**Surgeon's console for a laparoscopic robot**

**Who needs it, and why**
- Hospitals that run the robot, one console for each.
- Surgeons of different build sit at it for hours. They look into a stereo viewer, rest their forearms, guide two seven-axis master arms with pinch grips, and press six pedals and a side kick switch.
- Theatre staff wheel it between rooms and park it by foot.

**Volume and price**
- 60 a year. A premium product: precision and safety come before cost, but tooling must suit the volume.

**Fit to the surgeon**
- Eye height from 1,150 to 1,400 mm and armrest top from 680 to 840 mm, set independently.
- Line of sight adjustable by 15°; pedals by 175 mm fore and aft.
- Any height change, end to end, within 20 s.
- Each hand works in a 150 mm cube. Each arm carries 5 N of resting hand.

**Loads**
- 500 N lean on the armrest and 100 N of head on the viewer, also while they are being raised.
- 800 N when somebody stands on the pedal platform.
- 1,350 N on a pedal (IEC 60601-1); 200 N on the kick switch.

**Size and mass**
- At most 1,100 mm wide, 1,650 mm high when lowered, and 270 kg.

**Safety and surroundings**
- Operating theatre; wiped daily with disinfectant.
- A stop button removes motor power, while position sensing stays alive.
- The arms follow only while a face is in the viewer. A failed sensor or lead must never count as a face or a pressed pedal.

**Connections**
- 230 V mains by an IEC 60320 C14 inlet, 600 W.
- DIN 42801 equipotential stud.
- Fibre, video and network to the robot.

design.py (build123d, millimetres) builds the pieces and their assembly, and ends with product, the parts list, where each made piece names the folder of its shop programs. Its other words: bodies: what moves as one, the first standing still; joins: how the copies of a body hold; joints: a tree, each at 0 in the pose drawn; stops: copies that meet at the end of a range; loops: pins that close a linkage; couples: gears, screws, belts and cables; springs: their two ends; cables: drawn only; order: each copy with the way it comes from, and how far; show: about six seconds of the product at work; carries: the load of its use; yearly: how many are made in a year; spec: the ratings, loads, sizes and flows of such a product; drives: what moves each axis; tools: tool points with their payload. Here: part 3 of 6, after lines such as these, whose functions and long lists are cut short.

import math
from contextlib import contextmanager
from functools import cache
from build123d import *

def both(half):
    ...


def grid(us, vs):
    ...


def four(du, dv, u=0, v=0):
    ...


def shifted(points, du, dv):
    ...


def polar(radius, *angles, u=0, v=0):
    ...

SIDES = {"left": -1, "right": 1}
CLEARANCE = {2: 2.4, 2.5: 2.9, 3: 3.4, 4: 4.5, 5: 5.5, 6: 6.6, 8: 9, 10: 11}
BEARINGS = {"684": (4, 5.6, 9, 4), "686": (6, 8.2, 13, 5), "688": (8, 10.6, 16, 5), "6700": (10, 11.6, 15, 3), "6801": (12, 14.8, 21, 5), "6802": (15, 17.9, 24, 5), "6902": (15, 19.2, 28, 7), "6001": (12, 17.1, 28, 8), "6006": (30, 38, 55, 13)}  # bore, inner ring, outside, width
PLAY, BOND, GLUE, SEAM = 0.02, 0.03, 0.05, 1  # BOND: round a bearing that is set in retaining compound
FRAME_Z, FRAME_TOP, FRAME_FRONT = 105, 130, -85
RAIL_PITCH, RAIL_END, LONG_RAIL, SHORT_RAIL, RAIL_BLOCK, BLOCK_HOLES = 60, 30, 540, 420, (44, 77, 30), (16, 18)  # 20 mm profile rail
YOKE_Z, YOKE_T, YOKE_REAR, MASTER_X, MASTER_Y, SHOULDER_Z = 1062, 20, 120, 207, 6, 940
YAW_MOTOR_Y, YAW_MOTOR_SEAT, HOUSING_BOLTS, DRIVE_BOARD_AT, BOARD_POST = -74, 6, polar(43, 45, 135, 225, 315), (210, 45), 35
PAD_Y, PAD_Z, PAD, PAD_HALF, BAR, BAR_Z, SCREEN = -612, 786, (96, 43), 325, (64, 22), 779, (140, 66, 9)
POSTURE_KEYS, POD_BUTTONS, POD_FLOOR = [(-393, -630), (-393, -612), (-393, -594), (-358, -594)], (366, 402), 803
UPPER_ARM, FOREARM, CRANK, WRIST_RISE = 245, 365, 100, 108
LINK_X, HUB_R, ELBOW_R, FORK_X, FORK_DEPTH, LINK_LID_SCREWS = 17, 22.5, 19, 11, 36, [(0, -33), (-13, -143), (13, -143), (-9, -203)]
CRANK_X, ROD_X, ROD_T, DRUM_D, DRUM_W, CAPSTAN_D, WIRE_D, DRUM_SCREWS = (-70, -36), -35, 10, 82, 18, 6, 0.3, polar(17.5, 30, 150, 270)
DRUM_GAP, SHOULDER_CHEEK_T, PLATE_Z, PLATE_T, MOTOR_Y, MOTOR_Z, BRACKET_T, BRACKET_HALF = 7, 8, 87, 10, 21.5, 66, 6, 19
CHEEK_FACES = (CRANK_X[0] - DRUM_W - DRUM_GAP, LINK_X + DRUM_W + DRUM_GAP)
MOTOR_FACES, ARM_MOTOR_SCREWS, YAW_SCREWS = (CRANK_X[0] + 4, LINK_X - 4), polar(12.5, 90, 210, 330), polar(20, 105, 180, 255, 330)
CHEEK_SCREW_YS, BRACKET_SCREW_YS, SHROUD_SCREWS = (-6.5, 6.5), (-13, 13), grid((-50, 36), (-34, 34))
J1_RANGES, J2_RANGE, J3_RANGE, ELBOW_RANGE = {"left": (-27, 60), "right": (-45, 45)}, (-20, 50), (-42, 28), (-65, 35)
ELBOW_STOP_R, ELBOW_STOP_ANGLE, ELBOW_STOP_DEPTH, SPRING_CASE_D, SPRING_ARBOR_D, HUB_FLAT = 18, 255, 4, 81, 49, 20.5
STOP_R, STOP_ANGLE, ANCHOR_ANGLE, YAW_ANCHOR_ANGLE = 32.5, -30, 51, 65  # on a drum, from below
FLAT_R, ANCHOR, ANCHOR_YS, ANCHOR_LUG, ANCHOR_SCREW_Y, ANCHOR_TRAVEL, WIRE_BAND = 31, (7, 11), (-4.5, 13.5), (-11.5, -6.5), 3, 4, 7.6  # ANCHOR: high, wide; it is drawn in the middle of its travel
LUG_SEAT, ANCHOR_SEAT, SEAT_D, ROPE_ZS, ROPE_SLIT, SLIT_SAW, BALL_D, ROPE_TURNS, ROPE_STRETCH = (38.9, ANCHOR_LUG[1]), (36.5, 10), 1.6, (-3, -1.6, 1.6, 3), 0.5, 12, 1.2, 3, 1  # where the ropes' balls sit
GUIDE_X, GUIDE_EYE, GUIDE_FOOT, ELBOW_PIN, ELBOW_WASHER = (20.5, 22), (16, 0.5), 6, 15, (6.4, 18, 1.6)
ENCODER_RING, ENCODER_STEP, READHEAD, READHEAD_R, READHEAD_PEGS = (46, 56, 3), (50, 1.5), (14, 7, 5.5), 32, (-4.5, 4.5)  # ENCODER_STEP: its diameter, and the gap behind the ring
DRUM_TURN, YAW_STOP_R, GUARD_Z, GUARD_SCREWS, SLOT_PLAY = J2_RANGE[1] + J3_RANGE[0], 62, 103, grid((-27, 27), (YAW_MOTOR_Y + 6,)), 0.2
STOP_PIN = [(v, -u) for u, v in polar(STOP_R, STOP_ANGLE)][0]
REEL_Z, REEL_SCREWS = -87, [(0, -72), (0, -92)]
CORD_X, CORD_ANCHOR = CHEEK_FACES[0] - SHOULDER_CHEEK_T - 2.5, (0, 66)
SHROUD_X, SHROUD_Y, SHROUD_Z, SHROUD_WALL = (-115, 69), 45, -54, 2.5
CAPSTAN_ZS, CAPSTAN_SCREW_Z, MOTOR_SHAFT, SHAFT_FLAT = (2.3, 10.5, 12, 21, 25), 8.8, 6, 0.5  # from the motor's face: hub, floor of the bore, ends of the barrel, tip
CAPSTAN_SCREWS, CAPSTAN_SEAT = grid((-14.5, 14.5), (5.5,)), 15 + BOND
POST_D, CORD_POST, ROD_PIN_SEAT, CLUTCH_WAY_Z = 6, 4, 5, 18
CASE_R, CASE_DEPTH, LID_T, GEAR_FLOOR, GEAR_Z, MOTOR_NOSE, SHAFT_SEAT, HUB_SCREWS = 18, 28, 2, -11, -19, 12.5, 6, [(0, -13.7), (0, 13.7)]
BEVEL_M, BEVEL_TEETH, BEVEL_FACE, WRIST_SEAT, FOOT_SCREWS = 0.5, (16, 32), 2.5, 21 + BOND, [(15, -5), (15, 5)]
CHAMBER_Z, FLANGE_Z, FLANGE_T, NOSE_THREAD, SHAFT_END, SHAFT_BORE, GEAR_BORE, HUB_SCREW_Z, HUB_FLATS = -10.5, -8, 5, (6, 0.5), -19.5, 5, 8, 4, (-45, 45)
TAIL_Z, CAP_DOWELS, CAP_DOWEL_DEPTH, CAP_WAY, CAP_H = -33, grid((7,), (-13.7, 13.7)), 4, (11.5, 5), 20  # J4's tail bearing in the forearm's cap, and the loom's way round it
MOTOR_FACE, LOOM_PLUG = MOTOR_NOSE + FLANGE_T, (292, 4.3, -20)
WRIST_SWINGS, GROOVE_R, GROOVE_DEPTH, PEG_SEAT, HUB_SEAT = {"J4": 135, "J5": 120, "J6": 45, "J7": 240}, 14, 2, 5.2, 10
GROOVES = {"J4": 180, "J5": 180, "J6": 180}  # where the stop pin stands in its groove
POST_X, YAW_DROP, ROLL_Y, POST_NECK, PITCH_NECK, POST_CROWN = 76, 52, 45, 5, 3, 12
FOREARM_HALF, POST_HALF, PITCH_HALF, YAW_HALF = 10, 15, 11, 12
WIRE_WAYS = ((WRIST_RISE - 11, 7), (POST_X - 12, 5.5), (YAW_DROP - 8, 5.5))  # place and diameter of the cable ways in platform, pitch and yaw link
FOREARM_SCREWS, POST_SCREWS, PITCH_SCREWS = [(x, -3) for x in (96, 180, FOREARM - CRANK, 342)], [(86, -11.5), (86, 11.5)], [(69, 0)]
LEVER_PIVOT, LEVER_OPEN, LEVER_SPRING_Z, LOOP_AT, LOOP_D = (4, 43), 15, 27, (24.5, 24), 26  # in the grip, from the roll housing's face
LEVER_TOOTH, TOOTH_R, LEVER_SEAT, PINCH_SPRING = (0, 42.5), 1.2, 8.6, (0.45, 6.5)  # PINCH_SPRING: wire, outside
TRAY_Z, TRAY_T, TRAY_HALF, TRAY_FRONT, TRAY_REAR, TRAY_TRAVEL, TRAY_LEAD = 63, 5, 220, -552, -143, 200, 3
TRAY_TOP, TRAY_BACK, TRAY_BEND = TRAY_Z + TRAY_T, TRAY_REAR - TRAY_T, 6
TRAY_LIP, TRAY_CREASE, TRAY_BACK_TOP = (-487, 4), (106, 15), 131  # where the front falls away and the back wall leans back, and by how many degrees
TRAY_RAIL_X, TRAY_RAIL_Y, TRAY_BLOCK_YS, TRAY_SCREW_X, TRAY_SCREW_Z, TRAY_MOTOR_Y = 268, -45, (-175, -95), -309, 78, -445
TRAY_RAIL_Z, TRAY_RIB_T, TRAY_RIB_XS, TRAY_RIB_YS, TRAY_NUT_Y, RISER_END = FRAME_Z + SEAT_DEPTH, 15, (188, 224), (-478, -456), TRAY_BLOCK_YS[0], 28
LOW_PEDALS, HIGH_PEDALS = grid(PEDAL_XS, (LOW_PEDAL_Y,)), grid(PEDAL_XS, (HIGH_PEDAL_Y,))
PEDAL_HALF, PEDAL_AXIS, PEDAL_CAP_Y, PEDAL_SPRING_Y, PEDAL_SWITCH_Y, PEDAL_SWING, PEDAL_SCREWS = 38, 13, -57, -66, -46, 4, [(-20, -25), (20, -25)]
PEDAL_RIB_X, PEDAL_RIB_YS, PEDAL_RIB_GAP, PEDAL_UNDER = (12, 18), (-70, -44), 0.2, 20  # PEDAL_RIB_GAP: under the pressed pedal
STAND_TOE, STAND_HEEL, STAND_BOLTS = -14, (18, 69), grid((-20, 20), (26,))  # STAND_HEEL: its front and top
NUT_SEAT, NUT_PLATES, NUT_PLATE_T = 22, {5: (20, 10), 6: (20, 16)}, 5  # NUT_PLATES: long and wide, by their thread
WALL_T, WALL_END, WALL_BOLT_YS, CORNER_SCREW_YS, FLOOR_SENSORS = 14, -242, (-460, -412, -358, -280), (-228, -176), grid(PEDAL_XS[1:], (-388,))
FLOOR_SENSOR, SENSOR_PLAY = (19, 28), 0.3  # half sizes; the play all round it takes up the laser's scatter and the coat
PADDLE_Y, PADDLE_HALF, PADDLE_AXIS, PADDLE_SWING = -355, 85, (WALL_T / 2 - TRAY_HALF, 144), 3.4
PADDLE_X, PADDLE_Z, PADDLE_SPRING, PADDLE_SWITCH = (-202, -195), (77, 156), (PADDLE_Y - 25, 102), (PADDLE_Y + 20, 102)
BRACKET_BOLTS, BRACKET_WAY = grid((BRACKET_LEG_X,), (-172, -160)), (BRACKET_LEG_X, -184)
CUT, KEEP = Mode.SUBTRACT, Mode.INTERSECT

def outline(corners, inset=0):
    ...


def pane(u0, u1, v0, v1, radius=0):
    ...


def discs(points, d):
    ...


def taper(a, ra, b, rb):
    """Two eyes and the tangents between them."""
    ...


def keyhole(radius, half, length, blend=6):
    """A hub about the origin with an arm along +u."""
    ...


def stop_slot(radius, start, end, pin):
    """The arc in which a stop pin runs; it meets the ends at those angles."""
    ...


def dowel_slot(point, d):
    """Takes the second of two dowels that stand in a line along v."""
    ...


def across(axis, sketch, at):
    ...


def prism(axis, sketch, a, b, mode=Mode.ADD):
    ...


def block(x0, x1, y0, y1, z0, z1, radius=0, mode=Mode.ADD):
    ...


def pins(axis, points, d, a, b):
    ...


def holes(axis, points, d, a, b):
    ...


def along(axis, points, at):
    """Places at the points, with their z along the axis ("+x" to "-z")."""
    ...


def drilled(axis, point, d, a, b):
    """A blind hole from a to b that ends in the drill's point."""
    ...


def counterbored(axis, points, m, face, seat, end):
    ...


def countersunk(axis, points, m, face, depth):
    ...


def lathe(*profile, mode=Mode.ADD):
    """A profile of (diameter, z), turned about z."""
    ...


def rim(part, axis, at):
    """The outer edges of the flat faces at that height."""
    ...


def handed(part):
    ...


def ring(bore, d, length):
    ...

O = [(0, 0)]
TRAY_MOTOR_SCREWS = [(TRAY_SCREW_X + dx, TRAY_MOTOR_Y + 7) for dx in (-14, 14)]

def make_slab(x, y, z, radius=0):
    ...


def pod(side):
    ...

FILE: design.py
def make_left_pod():
    with BuildPart() as p:
        add(pod(-1))
        for x, y in POSTURE_KEYS:
            block(x - 6, x + 6, y - PAD_Y - 5, y - PAD_Y + 5, 5, 30, mode=CUT)
    return p.part


def make_right_pod():
    with BuildPart() as p:
        add(pod(1))
        holes("z", grid(POD_BUTTONS, (0,)), 16, 5, 30)  # 16 mm panel holes
    return p.part


def make_posture_key():
    with BuildPart() as p:
        block(-6, 6, -5, 5, -11, 0)
        for side in SIDES.values():
            prism("y", outline([(side * 5, -3), (side * 6.5, -3), (side * 6, -8), (side * 5, -8)]), -3, 3)
        block(-7.5, 7.5, -6.5, 6.5, 0, 1.5, 1)
        prism("x", outline([(-4, 1.5), (4, 1.5), (2, 10, 1), (-2, 10, 1)]), -6, 6)
    return p.part


def make_button(d, high):
    with BuildPart() as p:
        lathe((0, -22), (16, -22), (16, 0), (d, 0), (d, high, 1.5), (0, high))
    return p.part


# Master arm: shoulder
YAW_DRUM_Z = (PLATE_Z + PLATE_T + 7, PLATE_Z + PLATE_T + 19)
YAW_SEAT_Z, YAW_WIRE_Z, DRUM_WIRE_Z = YOKE_Z - SHOULDER_Z + 3, YAW_DRUM_Z[1] - 4, DRUM_W - 6
YAW_RING_Z, DRUM_RING_Z = (wall - ENCODER_STEP[1] - ENCODER_RING[2] for wall in (YOKE_Z - SHOULDER_Z, DRUM_W + DRUM_GAP))
YAW_ANCHOR, DRUM_ANCHOR = (Rot(0, 0, angle) * Pos(0, 0, z) for angle, z in ((YAW_ANCHOR_ANGLE, sum(YAW_DRUM_Z) / 2), (ANCHOR_ANGLE, DRUM_WIRE_Z)))
DRAW_SCREW_R, NOTCH_END, SHOULDER_REACH = FLAT_R + 4.5, ANCHOR_YS[1] + ANCHOR_TRAVEL, math.hypot(MOTOR_Y, MOTOR_Z)


def anchor_notches():
    return [pane(FLAT_R, 60, -40, ANCHOR_LUG[0], 2.1), pane(FLAT_R, 60, ANCHOR_LUG[1], NOTCH_END, 2.1)]

def slit_path(seat, end):
    """Of the saw's centre."""
    return grid((seat[0] + (SLIT_SAW - WIRE_D) / 2,), (end, seat[1] + math.copysign(SEAT_D / 2, end - seat[1])))


def rope_comb(place, seat, end):
    """Four slits, open to the outside, into which the ropes are laid, and the cross groove in which their balls sit under a lip."""
    a, b = slit_path(seat, end)
    extrude(place * discs([seat], SEAT_D), 6.5, both=True, mode=CUT)
    for z in ROPE_ZS:
        extrude(place * across("z", taper(a, SLIT_SAW / 2, b, SLIT_SAW / 2), z), ROPE_SLIT / 2, both=True, mode=CUT)


def anchor_seat(place):
    """Two notches in a drum's rim: the rope anchor slides in one, and the lug between them takes its draw screw and the ropes' other ends."""
    for notch in anchor_notches():
        extrude(place * notch, 6.5, both=True, mode=CUT)
    extrude(place * across("x", discs([(ANCHOR_SCREW_Y, 0)], 3), FLAT_R), -8, mode=CUT)
    extrude(place * across("y", discs([(DRAW_SCREW_R, 0)], CLEARANCE[3]), ANCHOR_LUG[1]), ANCHOR_LUG[1] - ANCHOR_LUG[0], mode=CUT)
    rope_comb(place, LUG_SEAT, ANCHOR_LUG[0])


def anchor_slot():
    return taper(*(v for way in (-1, 1) for v in ((ANCHOR_SCREW_Y + way * ANCHOR_TRAVEL / 2, 0), CLEARANCE[3] / 2)))


def ball_slot():
    """Across x, as the anchor's top shows it."""
    return pane(ANCHOR_SEAT[1] - 2, ANCHOR_SEAT[1], -ANCHOR[1], ANCHOR[1])


def make_rope_anchor():
    """The ropes' swaged balls drop into its cross slot and hook behind its comb; the draw screw, whose key passes between the ropes, sets them to 100 N, and the lock screw holds it."""
    wide, top = ANCHOR[1], FLAT_R + ANCHOR[0]
    with BuildPart() as p:
        block(FLAT_R, top, *ANCHOR_YS, -wide / 2, wide / 2)
        prism("x", anchor_slot(), FLAT_R, top, CUT)
        prism("x", ball_slot(), ANCHOR_SEAT[0] - 1, top, CUT)
        rope_comb(Location(), ANCHOR_SEAT, ANCHOR_YS[1])
        holes("y", [(DRAW_SCREW_R, 0)], 3, ANCHOR_YS[0], ANCHOR_SCREW_Y)
    return p.part


def make_joint_readhead():
    with BuildPart() as p:
        add(make_slab(*READHEAD, 1))
        pins("z", grid(READHEAD_PEGS, (0,)), 2 - BOND, -2, 0)
    return p.part


def make_wire_guard():
    """Keeps fingers out of the nips of the J1 wire."""
    top, nose = YOKE_Z - SHOULDER_Z, (0, YAW_MOTOR_Y)
    with BuildPart() as p:
        prism("z", taper((0, 0), 46, nose, 11), GUARD_Z, top)
        block(-21.5, 21.5, YAW_MOTOR_Y - 14.5, YAW_MOTOR_Y + 2.3, GUARD_Z, top, 2)
        prism("z", taper(GUARD_SCREWS[0], 5, GUARD_SCREWS[1], 5), top - 3, top)
        prism("z", taper((0, 0), 44, nose, 9), GUARD_Z + 1.5, top, CUT)
        holes("z", O, DRUM_D + 4, GUARD_Z, top)
        block(-50, 50, -8, 50, GUARD_Z, top, mode=CUT)
        block(-19.5, 19.5, YAW_MOTOR_Y - 12.5, YAW_MOTOR_Y + 0.3, GUARD_Z, top, mode=CUT)
        prism("z", taper(nose, 8.5, (0, 0), 3), GUARD_Z, GUARD_Z + 2, CUT)
        prism("z", Pos(*nose) * outline(both([(13, 0), (7, 5)])), GUARD_Z, GUARD_Z + 2, CUT)
        holes("z", GUARD_SCREWS, CLEARANCE[3], top - 3, top)
    return p.part


def make_yaw_housing():
    with BuildPart() as p:
        lathe((49, 0), (71, 0), (72, 0.5), (72, YOKE_T), (100, YOKE_T), (100, 29.5), (99, 30), (56, 30), (55 + BOND, 29.5), (55 + BOND, 3), (49, 3))
        holes("z", HOUSING_BOLTS, CLEARANCE[6], 0, 30)
        holes("z", grid(READHEAD_PEGS, (READHEAD_R,)), 2, 0, 4)
    return p.part


def ring_seat(face, z):
    """The shoulder and spigot that centre an encoder's ring, as part of a turned profile."""
    bore = ENCODER_RING[0] - BOND
    return [(ENCODER_STEP[0], face), (ENCODER_STEP[0], z), (bore, z), (bore, z + ENCODER_RING[2])]


def make_yaw_shaft():
    foot, (low, high), seat = PLATE_Z + PLATE_T, YAW_DRUM_Z, YAW_SEAT_Z
    with BuildPart() as p:
        lathe((18, foot), (54, foot), (54, low), (DRUM_D, low), (DRUM_D, high), *ring_seat(high, YAW_RING_Z), (36, YAW_RING_Z + ENCODER_RING[2]), (36, seat), (30, seat), (30, seat + 34), (28, seat + 35), (18, seat + 35))
        holes("z", YAW_SCREWS, 5, foot, foot + 15)
        anchor_seat(YAW_ANCHOR)
    return p.part


CHEEK_MIDDLES = (CHEEK_FACES[0] - SHOULDER_CHEEK_T / 2, CHEEK_FACES[1] + SHOULDER_CHEEK_T / 2)
BRACKETS = [(MOTOR_FACES[0] - BRACKET_T / 2, -MOTOR_Y), (MOTOR_FACES[1] + BRACKET_T / 2, MOTOR_Y)]
PLATE_SCREWS = {4: grid(CHEEK_MIDDLES, CHEEK_SCREW_YS), 3: [(x, y + d) for x, y in BRACKETS for d in BRACKET_SCREW_YS]}


def make_shoulder_plate():
    left, right, notch, top = CHEEK_FACES[0] - 10, CHEEK_FACES[1] + 10, CRANK_X[0] - DRUM_W, PLATE_Z + PLATE_T
    with BuildPart() as p:
        prism("z", outline([(left, -14, 3), (notch, -14, 5), (notch, -41, 3), (right, -41, 3), (right, 41, 3), (notch, 41, 3), (left, 20, 3)]), PLATE_Z, top)
        holes("z", O, 18, PLATE_Z, top)
        countersunk("-z", YAW_SCREWS, 5, PLATE_Z, PLATE_T)
        for m, points in PLATE_SCREWS.items():
            counterbored("z", points, m, top, top - 5, PLATE_Z)
        holes("z", SHROUD_SCREWS, 3, PLATE_Z, top)
        holes("z", [(-YAW_STOP_R, 0)], 10, PLATE_Z, top)
    return p.part


def make_shoulder_cheek():
    half = SHOULDER_CHEEK_T / 2
    with BuildSketch() as side:
        add(pane(-12, 12, 0, PLATE_Z))
        add(taper((0, 0), 12, STOP_PIN, 9))
        fillet(side.vertices().sort_by_distance((-12, 3, 0))[0], 10)
    with BuildPart() as p:
        prism("x", side.sketch, -half, half)
        holes("x", O, 15, -half, 2.5 - half)
        countersunk("+x", O, 6, half, SHOULDER_CHEEK_T)
        holes("x", [CORD_ANCHOR], 4, -half, half)
        holes("x", [STOP_PIN], 8, -half, half)
        holes("x", grid(READHEAD_PEGS, (READHEAD_R,)), 2, -half, 4 - half)
        holes("z", grid((0,), CHEEK_SCREW_YS), 4, PLATE_Z - 14, PLATE_Z)
    return p.part


def make_motor_bracket():
    with BuildPart() as p:
        prism("z", outline(both([(BRACKET_HALF, -BRACKET_HALF, 12), (BRACKET_HALF, PLATE_Z - MOTOR_Z)])), 0, BRACKET_T)
        holes("y", [(0, BRACKET_T / 2)], 3, -BRACKET_HALF, 9 - BRACKET_HALF)
        holes("z", O, CAPSTAN_SEAT, 0, BRACKET_T)
        holes("z", CAPSTAN_SCREWS, 3, 0, BRACKET_T)
        countersunk("+z", ARM_MOTOR_SCREWS, 3, BRACKET_T, BRACKET_T)
        holes("y", grid(BRACKET_SCREW_YS, (BRACKET_T / 2,)), 3, PLATE_Z - MOTOR_Z - 10, PLATE_Z - MOTOR_Z)
    return p.part


def make_loom_guide():
    """Hangs under the J2 motor's bracket. The wrist loom snaps into its eye, and its fence stands between loom and ropes"""
    (near, far), (x, y), top, edge = GUIDE_X, GUIDE_EYE, MOTOR_Z - BRACKET_HALF, MOTOR_Y - BRACKET_HALF - 0.5
    with BuildPart() as p:
        prism("x", outline([(-10, MOTOR_Z), (edge, MOTOR_Z), (edge, MOTOR_Z - 9), (41.5, MOTOR_Z - 9, 3), (41.5, -10, 3), (-10, -10)]), near, far)
        prism("x", taper((0, 0), HUB_R + 2, (0, -30), HUB_R + 2), near, far, CUT)
        holes("x", [(-MOTOR_Y, MOTOR_Z)], 41, near, far)
        block(x - 5, far, y - 5, MOTOR_Y + 6, top - GUIDE_FOOT, top - 1.5)
        block(MOTOR_FACES[1] + 0.3, far, MOTOR_Y - 6, MOTOR_Y + 6, top - 1.5, top)
        block(MOTOR_FACES[1] + BRACKET_T + 0.1, far, MOTOR_Y - 10, MOTOR_Y + 10, top - 1.5, top + 5)
        holes("z", [BRACKETS[1]], CLEARANCE[3], top - GUIDE_FOOT, top)
        holes("z", [GUIDE_EYE], 4.2, top - GUIDE_FOOT, top)
        block(x - 1.4, x + 1.4, y - 5, y, top - GUIDE_FOOT, top, mode=CUT)
    return p.part


def make_capstan():
    """Runs in a bearing on each side of its barrel, so that the motor's shaft only turns it."""
    hub, floor, low, high, tip = CAPSTAN_ZS
    bore, near, far = MOTOR_SHAFT + PLAY, 10 - BOND, 4 - BOND
    with BuildPart() as p:
        lathe((bore, hub), (near, hub), (near, hub + 3), (11.4, hub + 3), (11.4, hub + 4), (14, hub + 4), (14, low), (CAPSTAN_D, low), (CAPSTAN_D, high - 0.4), (5.2, high), (far, high), (far, tip - 0.3), (far - 0.6, tip), (0, tip), (0, floor), (bore, floor))
        holes("x", [(0, CAPSTAN_SCREW_Z)], 3, 0, 7)
    return p.part


def make_capstan_bridge():
    """Carries the capstan's outer bearing."""
    high, tip = CAPSTAN_ZS[3:]
    with BuildSketch() as head:
        add(pane(-19, 19, 0, 12))
        Circle(8)
        fillet(head.vertices().filter_by_position(Axis.X, -9, 9), 4.5)
    with BuildPart() as p:
        block(-19, 19, 0, 12, BRACKET_T, high)
        holes("z", O, 17, BRACKET_T, high)
        prism("z", head.sketch, high, tip)
        holes("z", O, 9 + BOND, high, tip)
        counterbored("z", CAPSTAN_SCREWS, 3, tip, BRACKET_T + 15, BRACKET_T)
    return p.part


def rope_length(reach):
    """From ball to ball, unloaded: round drum and capstan, less the notched rim, and on to the two seats."""
    big, small, sunk = (DRUM_D + WIRE_D) / 2, (CAPSTAN_D + WIRE_D) / 2, (SEAT_D - BALL_D) / 2
    lean = math.asin((big - small) / reach)
    band = 2 * reach * math.cos(lean) + big * (math.pi + 2 * lean) + small * (math.pi - 2 * lean + 2 * math.pi * ROPE_TURNS)
    before, after = math.degrees(-math.acos(2 * FLAT_R / DRUM_D)), math.degrees(math.asin(2 * NOTCH_END / DRUM_D))
    a, b = polar(big, before, after)
    ends = math.dist(a, (LUG_SEAT[0], ANCHOR_LUG[0])) + ANCHOR_LUG[1] - ANCHOR_LUG[0] + math.dist(b, ANCHOR_SEAT) - 2 * sunk
    return band - big * math.radians(after - before) + ends - ROPE_STRETCH


def make_capstan_wire(reach):
    with BuildPart() as p:
        prism("z", taper((0, 0), DRUM_D / 2 + WIRE_D, (reach, 0), CAPSTAN_D / 2 + WIRE_D), -WIRE_BAND / 2, WIRE_BAND / 2)
        prism("z", taper((0, 0), DRUM_D / 2, (reach, 0), CAPSTAN_D / 2), -WIRE_BAND / 2, WIRE_BAND / 2, CUT)
    return p.part


def drum_slot():
    return stop_slot(STOP_R, STOP_ANGLE - J3_RANGE[1], STOP_ANGLE - J3_RANGE[0], 8)


def make_drum():
    seat, top = 24 + BOND, DRUM_RING_Z + ENCODER_RING[2]
    with BuildPart() as p:
        lathe((18.2, -2), (19.4, -2), (20 - PLAY, -1.7), (20 - PLAY, 0), (45, 0), (45, 6), (DRUM_D, 6), (DRUM_D, DRUM_W), *ring_seat(DRUM_W, DRUM_RING_Z), (24.6, top), (24.6, DRUM_W), (seat, DRUM_W - 0.3), (seat, DRUM_W - 5), (21, DRUM_W - 5), (21, 4), (18.2, 4))
        counterbored("z", DRUM_SCREWS, 4, top, 8, 0)
        holes("z", polar(STOP_R, 120, 165, 210, 255), 11, 6, DRUM_W)
        prism("z", drum_slot(), 6, DRUM_W, CUT)
        anchor_seat(DRUM_ANCHOR)
    return p.part


def make_axle():
    a, b, d = CHEEK_FACES[0] - 2.5, CHEEK_FACES[1] + 2.5, 15 - PLAY / 2
    with BuildPart() as p:
        lathe((0, a), (d - 1, a), (d, a + 0.5), (d, b - 0.5), (d - 1, b), (0, b))
        holes("z", O, 6, a, a + 18)
        holes("z", O, 6, b - 18, b)
    return p.part


def make_end_spacer():
    return ring(15.1, 17.5, DRUM_GAP)


def make_middle_spacer():
    return ring(15.1, 17.5, -LINK_X - CRANK_X[1])


def make_hub_sleeve():
    return ring(15.1, 17.5, 2 * LINK_X + DRUM_W - 10)


def drum_holes(side):
    """The drum's screws as the link sees them, across x."""
    turned = [Vector(p).rotate(Axis.Z, DRUM_TURN * (side > 0)) for p in DRUM_SCREWS]
    return [(side * p.Y, -p.X) for p in turned]


def crank_hub(grow=0):
    with BuildSketch() as s:
        Circle(HUB_R + grow)
        add(pane(-30, 30, HUB_FLAT + grow, 30), mode=CUT)
    return s.sketch


ELBOW_STOP, CRANK_END = polar(ELBOW_STOP_R, ELBOW_STOP_ANGLE)[0], -LINK_X - 1


def make_crank():
    a, b = CRANK_X
    with BuildSketch() as arm:
        Circle(HUB_R)
        add(taper((0, 0), 15, (-CRANK, 0), 7))
        fillet(arm.vertices().filter_by_position(Axis.X, -HUB_R, 0), 7)
    with BuildPart() as p:
        prism("x", crank_hub(), a, b - 8)
        prism("x", arm.sketch, b - 8, b)
        pins("x", O, 2 * HUB_R, b, CRANK_END)
        pins("x", [(-CRANK, 0)], 8, b, ROD_X)
        holes("x", O, 20, a, b)
        holes("x", O, 24 + BOND, b - 5, CRANK_END)
        holes("x", drum_holes(-1), 4, a, a + 14)
        holes("x", [(-CRANK, 0)], 5, b - 8, ROD_X)
        holes("x", [ELBOW_STOP], 5, CRANK_END - 8.3, CRANK_END)
    return p.part


SPRING_XS, SPRING_EYE = (CRANK_X[0] + 1, CRANK_X[1] - 9), (-STOP_PIN[0], STOP_PIN[1])


def make_elbow_spring():
    """Spiral spring in its case, which comes wound and pinned; the J3 stop pin holds its eye"""
    with BuildPart() as p:
        pins("x", O, SPRING_CASE_D, *SPRING_XS)
        chamfer(p.edges().filter_by(GeomType.CIRCLE), 1)
        pins("x", [SPRING_EYE], 13, SPRING_XS[0] - 6, SPRING_XS[0])
        holes("x", O, SPRING_ARBOR_D + 0.1, *SPRING_XS)
        holes("x", [SPRING_EYE], 8, SPRING_XS[0] - 6, SPRING_XS[0] + 1.5)
    return p.part


def make_spring_arbor():
    with BuildPart() as p:
        pins("x", O, SPRING_ARBOR_D, *SPRING_XS)
        prism("x", crank_hub(BOND), *SPRING_XS, CUT)
    return p.part


def elbow_groove():
    return stop_slot(ELBOW_STOP_R, *(ELBOW_STOP_ANGLE - end for end in ELBOW_RANGE[::-1]), 5)


def link_profile():
    return taper((0, 0), HUB_R, (0, -UPPER_ARM), ELBOW_R)


LINK_LID, ELBOW_SEAT, ELBOW_HALF = (-26, -UPPER_ARM + FORK_DEPTH), BEARINGS["6902"][2] + BOND, FORK_X + BEARINGS["6902"][3]


def make_upper_link():
    with BuildPart() as p:
        prism("x", link_profile(), -LINK_X, LINK_X)
        fillet(rim(p, Axis.X, -LINK_X), 2)
        prism("x", pane(-40, 40, LINK_LID[1], LINK_LID[0]), LINK_X - LID_T, LINK_X, CUT)
        for top, bottom in ((-38, -138), (-148, -198)):
            prism("x", pane(-16.5, 16.5, bottom, top, 5.5), 3 - LINK_X, LINK_X, CUT)
        prism("x", pane(-5, 5, -156, -130, 4.5), -5, LINK_X, CUT)
        prism("y", pane(-FORK_X, FORK_X, -UPPER_ARM - 40, LINK_LID[1] - 0.5, 5.5), -40, 40, CUT)
        holes("x", O, 20, -LINK_X, LINK_X)
        holes("x", O, 24 + BOND, -LINK_X, 5 - LINK_X)
        prism("x", elbow_groove(), -LINK_X, ELBOW_STOP_DEPTH - LINK_X, CUT)
        holes("x", drum_holes(1), 4, LINK_X - 14, LINK_X)
        holes("x", LINK_LID_SCREWS, 2, LINK_X - 10, LINK_X)
        holes("x", REEL_SCREWS, CLEARANCE[4], -LINK_X, 0)
        holes("x", [(0, -UPPER_ARM)], ELBOW_SEAT, -LINK_X, LINK_X)
        holes("y", [(0, -47)], 7, 10, 30)
        holes("z", [(0, 8)], 7, LINK_LID[1] - 5, -190)
    return p.part


def make_link_lid():
    with BuildPart() as p:
        prism("x", link_profile(), LINK_X - LID_T, LINK_X)
        prism("x", pane(-40, 40, LINK_LID[1] + 0.3, LINK_LID[0] - 0.3), 0, 30, KEEP)
        countersunk("+x", LINK_LID_SCREWS, 2, LINK_X, LID_T)
    return p.part


def make_rod():
    with BuildPart() as p:
        prism("z", pane(0, UPPER_ARM, -6, 6), 0, ROD_T)
        pins("z", [(0, 0), (UPPER_ARM, 0)], 17, 0, ROD_T)
        fillet([e for e in p.edges().filter_by(Axis.Z) if abs(abs(e.center().Y) - 6) < 0.01], 8)
        chamfer(rim(p, Axis.Z, ROD_T) + rim(p, Axis.Z, 0), 0.8)
        holes("z", [(0, 0), (UPPER_ARM, 0)], 13 + BOND, 0, ROD_T)
    return p.part


def make_rod_spacer():
    return ring(6.1, 8, -FOREARM_HALF - ROD_X - ROD_T)


def make_elbow_washer():
    return ring(ELBOW_PIN + 0.1, 19, FORK_X - FOREARM_HALF)


def make_elbow_pin():
    """Its screw clamps the forearm between two bearings, 29 apart in the fork: 100 N from the side at the wrist load each with 1330 N of the 2250 that it bears"""
    d, tip = ELBOW_PIN - PLAY / 2, 0.3 - 2 * ELBOW_HALF
    with BuildPart() as p:
        lathe((0, 2), (18, 2), (19, 1.5), (19, 0), (d, 0), (d, tip + 0.5), (d - 1, tip), (0, tip))
        holes("z", O, 6, tip, tip + 16)
    return p.part


def make_shoulder_screw(d, length, m, thread, head):
    with BuildPart() as p:
        lathe((0, head[1]), (head[0], head[1]), (head[0], 0), (d - PLAY / 2, 0), (d - PLAY / 2, -length), (m, -length), (m, -length - thread), (0, -length - thread))
        prism("z", outline(polar(d / 3.5, *range(0, 360, 60))), 0.5, head[1], CUT)
    return p.part


def make_grommet():
    with BuildPart() as p:
        lathe((4.8, -5), (7, -5), (7, 0), (10, 0), (10, 1), (4.8, 1))
    return p.part


def make_balancer():
    """Spring reel that carries the arm's weight about J2."""
    with BuildPart() as p:
        prism("x", outline(both([(15, REEL_Z - 16, 14), (15, -60, 2)])), -46, -LINK_X)
        pins("x", [(0, REEL_Z)], 30, CORD_X - 2.5, -46)
        chamfer(rim(p, Axis.X, CORD_X - 2.5), 2)
        holes("x", REEL_SCREWS, 4, -LINK_X - 10, -LINK_X)
    return p.part


@cache
def shroud():
    (left, right), top = SHROUD_X, PLATE_Z + PLATE_T + SHROUD_WALL
    with BuildPart() as p:
        for wall, mode in ((0, Mode.ADD), (SHROUD_WALL, CUT)):
            side = lambda i: outline(both([(SHROUD_Y - i, SHROUD_Z + i, SHROUD_Y - i - 0.5), (SHROUD_Y - i, top - wall)]))
            stations = ((left + wall, 4 + wall), (left + 5 + wall, wall), (right - 13, wall), (right - wall, 10 + wall))
            body = loft([across("x", side(i), x) for x, i in stations], ruled=True, mode=Mode.PRIVATE)
            body &= prism("z", outline([(left, -60), (100, -60), (100, 60), (left + 39, 60), (left, 21)], wall), -80, 120, Mode.PRIVATE)
            add(body, mode=mode)
            if not wall:
                pins("x", [(-17, -9)], 76, -93, -64)
        holes("x", [(-17, -9)], 71, -90.5, -66.5)
        block(-LINK_X - 2, LINK_X + 2, -60, 60, -80, -6, mode=CUT)
        block(-64, CRANK_X[1] + 2, -60, -12, -80, 37, mode=CUT)
        block(CORD_X - 1, CORD_X + 1, -60, 60, -80, -8, mode=CUT)  # way for the balancer's cord
        holes("z", O, 57, PLATE_Z, 120)
        holes("z", [(-YAW_STOP_R, 0)], 11, PLATE_Z, 120)
        holes("z", SHROUD_SCREWS, CLEARANCE[3], PLATE_Z, 120)
    return p.part


def make_front_shroud():
    with BuildPart() as p:
        add(shroud())
        split(bisect_by=Plane.XZ.offset(0.15))
        prism("y", pane(-62, 4, 66, 97, 6), -SHROUD_Y - 1, 1.2 - SHROUD_Y, CUT)
        back = 2 - SHROUD_Y
        rows = ((27, 9, 67), (22, 8, 84), (12, 5, 97))  # half width, depth, z
        loft([Face(Wire([Edge.make_three_point_arc((-30 - w, back, z), (-30, back - d, z), (-30 + w, back, z)), Edge.make_line((-30 + w, back, z), (-30 - w, back, z))])) for w, d, z in rows])
    return p.part


def make_rear_shroud():
    with BuildPart() as p:
        add(shroud())
        split(bisect_by=Plane.XZ.offset(-0.15), keep=Keep.BOTTOM)
    return p.part


# Master arm: wrist
def wrist_groove(axis):
    return stop_slot(GROOVE_R, GROOVES[axis] - WRIST_SWINGS[axis], GROOVES[axis] + WRIST_SWINGS[axis], 3)


def flange_plan(play=0):
    return taper(*(v for y in (-5.5, 5.5) for v in ((MOTOR_NOSE + FLANGE_T / 2, y), FLANGE_T / 2 + play)))


def wrist_case(axis, pocket_end, screws, pocket_half=8.5):
    """Features that every wrist link has: gear chamber, two bearing seats with a rib between them, stop groove (but for J7), motor channel, the motor flange's seat and the lid's threads."""
    prism("z", outline([(-13.5, -11, 7), (9, -11, 2), (12, -pocket_half), (pocket_end, -pocket_half, 3.5), (pocket_end, pocket_half, 3.5), (12, pocket_half), (9, 11, 2), (-13.5, 11, 7)]), -CASE_DEPTH, CHAMBER_Z, CUT)
    holes("z", O, WRIST_SEAT, CHAMBER_Z, GEAR_FLOOR + 5)
    holes("z", O, WRIST_SEAT, -5, 0)
    holes("z", O, 18.5, CHAMBER_Z, 0)
    if axis in GROOVES:
        prism("z", wrist_groove(axis), -GROOVE_DEPTH, 0, CUT)
    prism("z", flange_plan(PLAY), CHAMBER_Z, FLANGE_Z, CUT)
    counterbored("z", FOOT_SCREWS, 2, 0, -4, FLANGE_Z)
    holes("z", HUB_SCREWS + screws, 2, -CASE_DEPTH, 7 - CASE_DEPTH)


def make_motor_flange():
    """Takes a wrist motor's threaded nose, and sits in a close pocket of the link, which sets the gears' mesh"""
    with BuildPart() as p:
        prism("z", flange_plan(), GEAR_Z - 4.5, FLANGE_Z)
        holes("x", [(0, GEAR_Z)], NOSE_THREAD[0], MOTOR_NOSE, MOTOR_FACE)
        holes("z", FOOT_SCREWS, 2, FLANGE_Z - 7, FLANGE_Z)
    return p.part


def make_forearm():
    elbow, rod = (FOREARM, -CASE_DEPTH / 2 - 1), (FOREARM - CRANK, -CASE_DEPTH / 2 - 1)
    with BuildPart() as p:
        prism("z", keyhole(CASE_R, FOREARM_HALF, FOREARM + 13), -CASE_DEPTH, 0)
        prism("y", outline([(-30, 0), (FOREARM + 13, 0, 13), (FOREARM + 13, -CASE_DEPTH, 13), (-30, -CASE_DEPTH)]), -30, 30, KEEP)
        wrist_case("J4", 91, FOREARM_SCREWS)
        for (a, _), (b, _) in zip(FOREARM_SCREWS, FOREARM_SCREWS[1:]):
            block(a + 6, b - 6, -8.3, 8.3, -CASE_DEPTH, -2, 4.5, CUT)
        block(80, 300, 2, 7.5, -CASE_DEPTH, 6 - CASE_DEPTH, 2.6, CUT)
        holes("z", [(FOREARM - 34, 0)], 7, -3, 0)
        holes("z", CAP_DOWELS, 2, -CASE_DEPTH, 4 - CASE_DEPTH)
        holes("y", [elbow], ELBOW_PIN, -20, 20)
        holes("y", [rod], 5, -FOREARM_HALF, FOREARM_HALF)
        holes("y", [rod], 6, FOREARM_HALF - ROD_PIN_SEAT - 0.8, FOREARM_HALF)
    return p.part


def make_forearm_lid():
    with BuildPart() as p:
        block(CASE_R + 0.3, FOREARM - 14, -FOREARM_HALF, FOREARM_HALF, -CASE_DEPTH - LID_T, -CASE_DEPTH)
        countersunk("-z", FOREARM_SCREWS, 2, -CASE_DEPTH - LID_T, LID_T)
    return p.part


def cap_way():
    return taper((0, 0), 3, (CAP_WAY[0], -CAP_WAY[1]), 3)


def make_forearm_cap():
    """Holds J4's tail bearing, 28 below the top one: 100 N at the wrist load them with 400 and 500 N."""
    seat, deep = BEARINGS["688"][2] + BOND, -TAIL_Z - CASE_DEPTH
    with BuildPart() as p:
        lathe((seat + 0.6, 0), (2 * CASE_R, 0), (2 * CASE_R, CAP_H - 1), (2 * CASE_R - 2, CAP_H), (0, CAP_H), (0, CAP_H - 2), (14, CAP_H - 2), (14, deep), (seat, deep), (seat, 0.3))
        prism("z", cap_way(), 0, CAP_H - 2, CUT)
        counterbored("z", HUB_SCREWS, 2, CAP_H, 8, 0)
        holes("z", CAP_DOWELS[:1], 2 + PLAY, 0, CAP_DOWEL_DEPTH)
        prism("z", dowel_slot(CAP_DOWELS[1], 2), 0, CAP_DOWEL_DEPTH, CUT)
    return p.part


def make_forearm_pad():
    """On the outer side of the J4 housing."""
    with BuildPart() as p:
        prism("y", pane(-7, 7, 1 - CASE_DEPTH, -2, 2.5), -CASE_R - 2.5, 3 - CASE_R)
        fillet(rim(p, Axis.Y, -CASE_R - 2.5), 1)
        holes("z", O, 2 * (CASE_R + GLUE), -CASE_DEPTH, 0)
    return p.part


def hub_screws(face, reach):
    """Mouths of the two set screws that hold a link on its shaft."""
    return [Pos(face + 1 - HUB_SCREW_Z, 0, reach) * Rot(angle, 0, 0) * Pos(0, 0, CASE_R) for angle in HUB_FLATS]


def carrier(reach, low, high, neck, half, wire, pegs=((-GROOVE_R, 0), (GROOVE_R, 0))):
    """The arm that rises from a wrist link to the shaft that carries it, whose axis runs along x at z = reach. pegs: for the stop pin of a left or a right arm."""
    face = high + neck
    prism("x", Pos(0, reach) * Rot(0, 0, -90) * keyhole(CASE_R, half, reach + 1), low, high)
    if neck:
        pins("x", [(0, reach)], 2 * CASE_R, high, face)
    holes("x", [(0, reach)], HUB_SEAT, face - SHAFT_SEAT - 0.2, face)
    holes("x", shifted(pegs, 0, reach), 3, face - PEG_SEAT - 0.8, face)
    with Locations(*hub_screws(face, reach)):
        Hole(1.5, CASE_R - 3)
    drilled("-x", (0, reach), 6, face, wire[0])
    drilled("+z", (wire[0], 0), wire[1], -CASE_DEPTH, reach + 1)


def make_platform():
    foot = WRIST_RISE - 1 - POST_NECK
    with BuildPart() as p:
        prism("z", keyhole(CASE_R, POST_HALF, foot), -CASE_DEPTH, 0)
        carrier(POST_X, foot - 10, foot, POST_NECK, POST_HALF, WIRE_WAYS[0])
        wrist_case("J5", foot - 1.5, POST_SCREWS)
    return p.part


def make_platform_lid():
    face = -CASE_DEPTH
    with BuildPart() as p:
        prism("z", keyhole(CASE_R, POST_HALF, WRIST_RISE - 1 - POST_NECK), face - POST_CROWN, face)
        fillet(rim(p, Axis.Z, face - POST_CROWN), 2)
        prism("y", outline([(29, face - POST_CROWN - 1), (44, face - LID_T, 8.5), (120, face - LID_T), (120, face - POST_CROWN - 1)]), -30, 30, CUT)
        block(-11, 24, -9.5, 9.5, face + 3 - POST_CROWN, face, 5, CUT)
        counterbored("z", HUB_SCREWS, 2, face - POST_CROWN, face - 8, face)
        countersunk("-z", POST_SCREWS, 2, face - LID_T, LID_T)
    return p.part


def make_pitch_link():
    foot = POST_X - 1 - PITCH_NECK
    with BuildPart() as p:
        prism("z", keyhole(CASE_R, PITCH_HALF, foot), -CASE_DEPTH, 0)
        carrier(YAW_DROP, foot - 12, foot, PITCH_NECK, PITCH_HALF, WIRE_WAYS[1], [(0, GROOVE_R)])
        wrist_case("J6", foot - 5, PITCH_SCREWS)
    return p.part


def make_yaw_link():
    foot = YAW_DROP - 1
    with BuildPart() as p:
        prism("z", keyhole(CASE_R, YAW_HALF, foot), -CASE_DEPTH, 0)
        carrier(ROLL_Y, foot - 12, foot, 0, YAW_HALF, WIRE_WAYS[2])
        wrist_case("J7", foot - 2.5, [])
    return p.part


def wrist_lid(half, length, screws):
    with BuildPart() as p:
        prism("z", keyhole(CASE_R, half, length), -CASE_DEPTH - LID_T, -CASE_DEPTH)
        countersunk("-z", HUB_SCREWS + screws, 2, -CASE_DEPTH - LID_T, LID_T)
    return p.part


def make_pitch_lid():
    return wrist_lid(PITCH_HALF, POST_X - 1 - PITCH_NECK, PITCH_SCREWS)


def make_yaw_lid():
    return wrist_lid(YAW_HALF, YAW_DROP - 1, [])


def make_wrist_shaft(end):
    """Slides into bearings and hub: nothing is pressed. Its bore is flared for the loom."""
    top, head, journal, bore = 1 + SHAFT_SEAT, HUB_SEAT - PLAY / 2, 12 - BOND, SHAFT_BORE
    with BuildPart() as p:
        lathe((bore, end + 0.5), (bore + 1, end), (GEAR_BORE - PLAY, end), (GEAR_BORE - PLAY, GEAR_FLOOR + 0.3), (journal - 0.6, GEAR_FLOOR + 0.3), (journal, GEAR_FLOOR + 0.6), (journal, 0), (14, 0), (14, 1), (head, 1), (head, top - 0.3), (head - 0.6, top), (bore + 1, top), (bore, top - 0.5))
        block(GEAR_BORE / 2 - SHAFT_FLAT, 5, -4, 4, end, GEAR_FLOOR - 0.2, mode=CUT)
        for angle in HUB_FLATS:
            extrude(Rot(0, 0, angle) * across("z", pane(HUB_SEAT / 2 - SHAFT_FLAT, 6, -3, 3), top), 0.5 - SHAFT_SEAT, mode=CUT)
    return p.part


def make_bevel(teeth, mate, bore, hub):
    """Straight bevel gear: its apex on the origin, its hub toward +z."""
    r, back = BEVEL_M * teeth / 2, BEVEL_M * mate / 2
    cone = math.hypot(r, back)
    small, sin, cos = 1 - BEVEL_FACE / cone, r / cone, back / cone
    point = lambda h, k=1: (k * (r + h * cos), k * (back - h * sin))
    root, flank = -1.25 * BEVEL_M, [(-1.4 * BEVEL_M, 0.42), (0, 0.3), (0.9 * BEVEL_M, 0.1)]
    tooth = lambda k: Wire.make_polygon([(point(h, k)[0], s * w * k, point(h, k)[1]) for s in (1, -1) for h, w in flank[::s]])
    with BuildPart() as p:
        (r0, z0), (r1, z1), (r2, z2) = point(root, small), point(root), point(root - 0.8)
        lathe((bore, z0), (2 * r0, z0), (2 * r1, z1), (2 * r2, z2), (hub[0], z2), (hub[0], hub[1]), (bore, hub[1]))
        with PolarLocations(0, teeth):
            add(Solid.make_loft([tooth(small), tooth(1)], ruled=True))
        block(bore / 2 - SHAFT_FLAT, bore / 2 + 0.1, -1.2, 1.2, z0, hub[1] - 0.5)
    return p.part


def make_wrist_motor(d, length):
    """Coreless gearmotor with its encoder and a threaded nose."""
    with BuildPart() as p:
        pins("x", [(0, GEAR_Z)], d, MOTOR_FACE, MOTOR_FACE + length)
        pins("x", [(0, GEAR_Z)], NOSE_THREAD[0], MOTOR_NOSE + 0.5, MOTOR_FACE)
        holes("x", [(0, GEAR_Z)], 3.03, MOTOR_NOSE, MOTOR_NOSE + 6)
    return p.part


def make_wrist_readhead():
    """Stands against the chamber's end wall."""
    with BuildPart() as p:
        prism("y", outline([(-13.5, CHAMBER_Z), (-11, CHAMBER_Z), (-11, SHAFT_END + 2.5), (-5.8, SHAFT_END + 2.5), (-5.8, SHAFT_END - 1), (-13.5, SHAFT_END - 1)]), -3.5, 3.5)
    return p.part


def make_slip_ring():
    with BuildPart() as p:
        lathe((0, -CASE_DEPTH), (7, -CASE_DEPTH), (7, SHAFT_END - 0.5), (3.05, SHAFT_END - 0.5), (3.05, 2 - CASE_DEPTH), (0, 2 - CASE_DEPTH))
    return p.part


def make_slip_ring_rotor():
    stub = SHAFT_BORE - GLUE
    with BuildPart() as p:
        lathe((0, 2.1 - CASE_DEPTH), (3, 2.1 - CASE_DEPTH), (3, SHAFT_END - 0.4), (stub, SHAFT_END - 0.4), (stub, SHAFT_END + 5), (0, SHAFT_END + 5))
    return p.part


def make_loom_socket():
    with BuildPart() as p:
        block(-15, 0, -4, 4, -4, 4)
        holes("x", O, 5.5, -5, 0)
    return p.part


def make_loom_plug():
    """Keyed; it passes the links' holes when their slit grommets are out."""
    with BuildPart() as p:
        pins("x", O, 5.45, -5, 0)
        pins("x", O, 6.8, 0, 18)
    return p.part


GRIP_SCREWS = [Rot(0, 0, angle - 90) * along("+x", [(0, HUB_SCREW_Z)], 10)[0] for angle in HUB_FLATS]

def make_grip():
    """Stands on the roll shaft; z runs from the roll housing to the nose."""
    with BuildPart() as p:
        lathe((HUB_SEAT, 1), (31, 1), (31, 2.2), (20, 2.2), (20, 7), (14, 9.5), (14, 48), (11, 51), (11, 52), (6, 55), (0, 55), (0, 17), (2, 17), (2, SHAFT_SEAT + 1.2), (HUB_SEAT, SHAFT_SEAT + 1.2))
        for side in SIDES.values():
            prism("x", pane(-4.1, 4.1, 10, 51.2, 2.1), side * 1.5, side * 8, CUT)
        prism("x", pane(-4.1, 4.1, 37.6, 48.2, 2.1), -2, 2, CUT)  # the levers mesh here
        with Locations(*GRIP_SCREWS):
            Hole(1.5, 7)
        holes("y", [(s * LEVER_PIVOT[0], LEVER_PIVOT[1]) for s in SIDES.values()], 2, -8, 8)
        holes("x", [(0, LEVER_SPRING_Z)], PINCH_SPRING[1] + 0.5, -8, 8)
        holes("x", [(0, 17)], 4.5, -8, 8)
        holes("y", [(0, CLUTCH_WAY_Z)], 1.5, -8, 8)  # for the finger clutches' leads
    return p.part


def lever_blade():
    """Open as drawn; its heel stops it on the grip."""
    x, z = LEVER_PIVOT
    prism("y", outline([(1.5, z + 5.9), (x + 1.8, z + 4.5, 1.5), (x + 2.4, z - 3), (LOOP_AT[0] - LOOP_D / 2, LOOP_AT[1] + 6), (LOOP_AT[0] - LOOP_D / 2, LOOP_AT[1] - 9), (9, LOOP_AT[1] - 9), (LEVER_SEAT, LEVER_SPRING_Z - 3.5), (LEVER_SEAT, LEVER_SPRING_Z + 4.2, 3), (x - 1.4, z - 2), (2.6, z + 2)]), -4, 4)


TOOTH_LINE = Pos(*LEVER_TOOTH) * Rot(0, 0, math.degrees(math.atan2(LEVER_PIVOT[1] - LEVER_TOOTH[1], LEVER_PIVOT[0] - LEVER_TOOTH[0])))


def lever_fork():
    return TOOTH_LINE * taper((-3, 0), TOOTH_R + PLAY, (0.3, 0), TOOTH_R + PLAY)


def make_pinch_lever():
    """Its fork takes the thumb lever's tooth, so that both close together."""
    with BuildPart() as p:
        lever_blade()
        prism("y", TOOTH_LINE * pane(-0.7, 4, -2.3, 2.3), -4, 4)
        prism("y", lever_fork(), -4, 4, CUT)
        holes("y", [LEVER_PIVOT], 2.05, -4, 4)
    return p.part


def make_thumb_lever():
    with BuildPart() as p:
        lever_blade()
        prism("y", TOOTH_LINE * pane(0, 4, -0.8, 0.8), -4, 4)
        pins("y", [LEVER_TOOTH], 2 * TOOTH_R, -4, 4)
        holes("y", [LEVER_PIVOT], 2.05, -4, 4)
    return p.part


def make_finger_loop():
    return ring(LOOP_D - 3, LOOP_D, 11)


def make_finger_clutch():
    with BuildPart() as p:
        prism("y", taper((0, 21), 4, (0, 31), 4), 5, 11)
        fillet(rim(p, Axis.Y, 11), 2)
        holes("z", O, 14, 0, 60)
    return p.part


# Pedal tray
TRAY_BLOCK_SCREWS = [p for at in grid((-TRAY_RAIL_X, TRAY_RAIL_X), TRAY_BLOCK_YS) for p in four(*BLOCK_HOLES, *at)]
TRAY_NUT_SCREWS = [(TRAY_SCREW_X + dx, TRAY_NUT_Y) for dx in (-12, 12)]
WALL_X, WALL_FACE, TRAY_RIB_Z = TRAY_HALF - WALL_T / 2, WALL_T - TRAY_HALF, TRAY_Z - TRAY_RIB_T
WALL_BOLTS, CORNER_SCREWS, PADDLE_WAY = grid((-WALL_X, WALL_X), WALL_BOLT_YS), grid((-WALL_X, WALL_X), CORNER_SCREW_YS), (-WALL_X, PADDLE_SWITCH[0])
PEDAL_FIXINGS = [p for at in LOW_PEDALS for p in shifted(PEDAL_SCREWS, *at)]
STAND_FIXINGS = [p for at in HIGH_PEDALS for p in shifted(STAND_BOLTS, *at)]
STAND_SCREWS = [(x + u, y - 2) for x, y in HIGH_PEDALS for u, _ in PEDAL_SCREWS]
TRAY_WAYS = [(x, y - 12) for x, y in LOW_PEDALS + HIGH_PEDALS] + [PADDLE_WAY, BRACKET_WAY]


def tray_face(depth=0):
    """The tray's trodden face from its front edge to the top of its back wall, or a line that deep under it."""
    (lip, fall), (crease, lean) = TRAY_LIP, TRAY_CREASE
    down, back = (math.radians(a) for a in (fall, lean))
    front, top = (TRAY_FRONT, TRAY_TOP - (lip - TRAY_FRONT) * math.tan(down)), (TRAY_BACK + (TRAY_BACK_TOP - crease) * math.tan(back), TRAY_BACK_TOP)
    outer = TRAY_BEND + TRAY_T - depth
    return [*polar(depth, fall - 90, u=front[0], v=front[1]), (lip + depth * math.tan(down / 2), TRAY_TOP - depth, outer), (TRAY_BACK + depth, TRAY_TOP - depth, TRAY_BEND + depth), (TRAY_BACK + depth, crease - depth * math.tan(back / 2), outer), *polar(depth, -lean, u=top[0], v=top[1])]


def floor_sensor_plan(grow=0):
    x, y = (half + grow for half in FLOOR_SENSOR)
    return pane(-x, x, -y, y, 3)


def make_tray():
    with BuildPart() as p:
        prism("x", outline(tray_face() + tray_face(TRAY_T)[::-1]), -TRAY_HALF, TRAY_HALF)
        for m, points in ((4, CORNER_SCREWS + PEDAL_FIXINGS + STAND_SCREWS), (5, WALL_BOLTS + BRACKET_BOLTS), (6, STAND_FIXINGS)):
            holes("z", points, CLEARANCE[m], TRAY_Z, TRAY_TOP)
        holes("z", TRAY_WAYS, 7, TRAY_Z, TRAY_TOP)
        for at in FLOOR_SENSORS:
            prism("z", Pos(at) * floor_sensor_plan(SENSOR_PLAY), TRAY_Z, TRAY_TOP, CUT)
    return p.part


RISER_YS = (TRAY_BLOCK_YS[0] - RISER_END, TRAY_BLOCK_YS[1] + RISER_END)


def make_tray_rib():
    """Welded under the tray, it leads a person's weight to two guide blocks on each side, so that nothing need touch the floor"""
    (inner, outer), (front, bar), (a, b), ear = TRAY_RIB_XS, TRAY_RIB_YS, RISER_YS, TRAY_RAIL_X + RAIL_BLOCK[0] / 2
    with BuildPart() as p:
        prism("z", outline(both([(outer, front, 8), (outer, a - 8, 8), (ear, a, 8), (ear, b, 8), (outer + 12, b, 8), (inner, TRAY_BACK - 12, 8), (inner, bar, 8)])), TRAY_RIB_Z, TRAY_Z)
        block(TRAY_SCREW_X - 22, 10 - ear, TRAY_NUT_Y - 14, TRAY_NUT_Y + 14, TRAY_RIB_Z, TRAY_Z, 8)
        holes("z", TRAY_BLOCK_SCREWS + TRAY_NUT_SCREWS, CLEARANCE[5], TRAY_RIB_Z, TRAY_Z)
        holes("z", WALL_BOLTS, 6, TRAY_RIB_Z, TRAY_Z)
        holes("z", CORNER_SCREWS + [PADDLE_WAY], 11, TRAY_RIB_Z, TRAY_Z)
    return p.part


def make_tray_riser():
    with BuildPart() as p:
        block(-RAIL_BLOCK[0] / 2, RAIL_BLOCK[0] / 2, *RISER_YS, TRAY_Z, TRAY_RAIL_Z - RAIL_BLOCK[2])
        holes("z", [p for y in TRAY_BLOCK_YS for p in four(*BLOCK_HOLES, 0, y)], CLEARANCE[5], TRAY_Z, FRAME_Z)
    return p.part


def make_tray_motor_bracket():
    with BuildPart() as p:
        prism("z", outline(both([(22, -20, 12), (22, FRAME_Z - TRAY_SCREW_Z)])), 0, 14)
        holes("z", O, 16, 0, 14)
        counterbored("z", TRAY_FACE_SCREWS, 3, 14, 7, 0)
        holes("y", [(x - TRAY_SCREW_X, 7) for x, _ in TRAY_MOTOR_SCREWS], 6, FRAME_Z - TRAY_SCREW_Z - 15, FRAME_Z - TRAY_SCREW_Z)
    return p.part


TRAY_FACE_SCREWS = polar(13, 90, 210, 330)


def make_tray_nut():
    with BuildPart() as p:
        block(-18, 18, -14, 14, TRAY_Z - TRAY_SCREW_Z, 12)
        holes("y", O, 12.2, -14, 14)
        holes("z", shifted(TRAY_NUT_SCREWS, -TRAY_SCREW_X, -TRAY_NUT_Y), 5, TRAY_Z - TRAY_SCREW_Z, 0)
    return p.part


def nut_plate(m):
    """Spreads a bolt's pull over the nylon"""
    long, wide = NUT_PLATES[m]
    with BuildPart() as p:
        block(-long / 2, long / 2, -wide / 2, wide / 2, 0, NUT_PLATE_T, 1.5)
        holes("z", O, m, 0, NUT_PLATE_T)
    return p.part


def make_nut_plate_m5():
    return nut_plate(5)


def make_nut_plate_m6():
    return nut_plate(6)


def nut_pockets(points, m, floor, way, reach, crosswise=False):
    """Holes for bolts from below, and slots that open toward the angle way, in which their nut plates can't turn."""
    deep, wide = (size / 2 + 0.2 for size in NUT_PLATES[m][:: -1 if crosswise else 1])
    holes("z", points, CLEARANCE[m], floor, floor + NUT_SEAT + NUT_PLATE_T + 5)
    for at in points:
        prism("z", Pos(at) * Rot(0, 0, way) * pane(-deep, reach, -wide, wide), floor + NUT_SEAT, floor + NUT_SEAT + NUT_PLATE_T + 0.4, CUT)


def tray_wall():
    face, (front, lip, *_) = WALL_FACE, tray_face()
    with BuildPart() as p:
        prism("x", outline([(TRAY_FRONT + 2, front[1] + 0.2), lip[:2], (WALL_END, TRAY_TOP), (WALL_END, 156, 6), (-282, 162, 10), (-450, 170, 25), (-482, 146), (-510, 138, 30)]), -TRAY_HALF, face)
        fillet([e for e in rim(p, Axis.X, face) if e.center().Z > TRAY_TOP + 1], 4)
        prism("y", outline([(face - 6, TRAY_TOP), (face + 8, TRAY_TOP), (face + 8, TRAY_TOP + 0.8), (face + 0.3, TRAY_TOP + 0.8, 7), (face + 0.3, TRAY_TOP + 8), (face - 6, TRAY_TOP + 8)]), lip[0], WALL_END)
        nut_pockets(grid((-WALL_X,), WALL_BOLT_YS), 5, TRAY_TOP, 180, WALL_T, crosswise=True)
    return p.part


def make_left_tray_corner():
    face, front, back = WALL_FACE, WALL_END + 0.3, TRAY_BACK - 0.3
    with BuildPart() as p:
        prism("z", outline([(-TRAY_HALF, front), (face, front), (face, back - 1.5, 11), (face + 12, back - 1.5), (face + 12, back), (-TRAY_HALF, back)]), TRAY_TOP, TRAY_BACK_TOP)
        prism("x", outline([(back - 7, TRAY_TOP), (back, TRAY_TOP), (back, TRAY_TOP + 7)]), -TRAY_HALF, 0, CUT)
        holes("z", grid((-WALL_X,), CORNER_SCREW_YS), 3.3, TRAY_TOP, TRAY_TOP + 14)
    return p.part


def make_right_tray_corner():
    return handed(make_left_tray_corner())


def make_right_tray_wall():
    return handed(tray_wall())


def make_left_tray_wall():
    face, (x, z) = WALL_FACE, PADDLE_AXIS
    with BuildPart() as p:
        add(tray_wall())
        block(x - 5.5, face, PADDLE_Y - 25.3, PADDLE_Y + 25.3, z - 7, z + 7, mode=CUT)
        holes("y", [PADDLE_AXIS], 4 + GLUE, PADDLE_Y - 38, WALL_END + 2)
        holes("x", [PADDLE_SPRING], 9, face - 10, face)
        prism("x", pane(PADDLE_SWITCH[0] - 10.2, PADDLE_SWITCH[0] + 10.2, PADDLE_SWITCH[1] - 3.7, PADDLE_SWITCH[1] + 3.7), face - 8, face, CUT)
        block(-TRAY_HALF, face - 7, PADDLE_SWITCH[0] - 2, PADDLE_SWITCH[0] + 2, TRAY_TOP, PADDLE_SWITCH[1] + 3, mode=CUT)
    return p.part


def make_kick_paddle():
    """At rest its upper rib lies on the wall; kicked, its lower edge does."""
    (back, front), (low, high) = PADDLE_X, PADDLE_Z
    with BuildPart() as p:
        prism("x", pane(PADDLE_Y - PADDLE_HALF, PADDLE_Y + PADDLE_HALF, low, high, 5), back, front)
        chamfer(rim(p, Axis.X, front), 2)
        prism("y", taper(PADDLE_AXIS, 4.5, (back + 1, PADDLE_AXIS[1]), 4.5), PADDLE_Y - 25, PADDLE_Y + 25)
        block(WALL_FACE, back, PADDLE_Y - 60, PADDLE_Y + 60, high - 4, high - 1)
        holes("y", [PADDLE_AXIS], 4.3, PADDLE_Y - 25, PADDLE_Y + 25)
        holes("x", [PADDLE_SWITCH], 6.1, back, back + 3)
    return p.part


def pedal_plan(inset=0):
    return outline(both([(PEDAL_HALF, -90, 30), (PEDAL_HALF, 14, 6)]), inset)


def make_pedal_base():
    """Two ribs take the foot's weight under the pad, and keep it off the switch between them."""
    rib_top = lambda y: (y, PEDAL_UNDER - PEDAL_RIB_GAP + y * math.tan(math.radians(PEDAL_SWING)))
    with BuildPart() as p:
        prism("z", pedal_plan(), 0, 3)
        prism("y", outline(both([(30, 0), (30, 6)])), 7, 14)
        for x in (-33, 25):
            prism("x", outline([(-8, 3), (7, 3), (4.5, PEDAL_AXIS + 4.5, 3.5), (-4.5, PEDAL_AXIS + 4.5, 3.5)]), x, x + 8)
        holes("x", [(0, PEDAL_AXIS)], 4 + GLUE, -40, 40)
        pins("z", PEDAL_SCREWS, 10, 3, 14)
        holes("z", PEDAL_SCREWS, 3.3, 0, 13)
        pins("z", [(0, PEDAL_SPRING_Y)], 5.5, 3, 8)
        for side in SIDES.values():
            prism("x", outline([*grid(PEDAL_RIB_YS, (3,)), *map(rib_top, PEDAL_RIB_YS[::-1])]), *(side * x for x in PEDAL_RIB_X))
        holes("z", [(0, -12)], 7, 0, 3)
    return p.part


def make_pedal():
    with BuildPart() as p:
        prism("z", pedal_plan(), 9.3, 26)
        fillet(rim(p, Axis.Z, 26), 4)
        prism("z", pedal_plan(4.5), 8, PEDAL_UNDER, CUT)
        block(-12, 12, 8.5, 14, 6, PEDAL_UNDER)
        prism("z", cap_plan(0.3), 24, 26, CUT)
        holes("x", [(0, PEDAL_AXIS)], 4.3, -40, 40)
        pins("z", [(0, PEDAL_SPRING_Y)], 5.5, 17, PEDAL_UNDER)
        pins("z", [(0, PEDAL_SWITCH_Y)], 10, 15.5, PEDAL_UNDER)
        holes("z", [(0, PEDAL_SWITCH_Y)], 6.1, 15.5, 18.5)
    return p.part


def cap_plan(grow=0):
    return taper((-9, PEDAL_CAP_Y), 24 + grow, (9, PEDAL_CAP_Y), 24 + grow)


def make_pedal_pad():
    with BuildPart() as p:
        prism("z", cap_plan(), 24, 28)
        fillet(rim(p, Axis.Z, 28), 1.5)
        for grow in (-6, -13):
            prism("z", cap_plan(grow) - cap_plan(grow - 1.5), 27.2, 28, CUT)
    return p.part
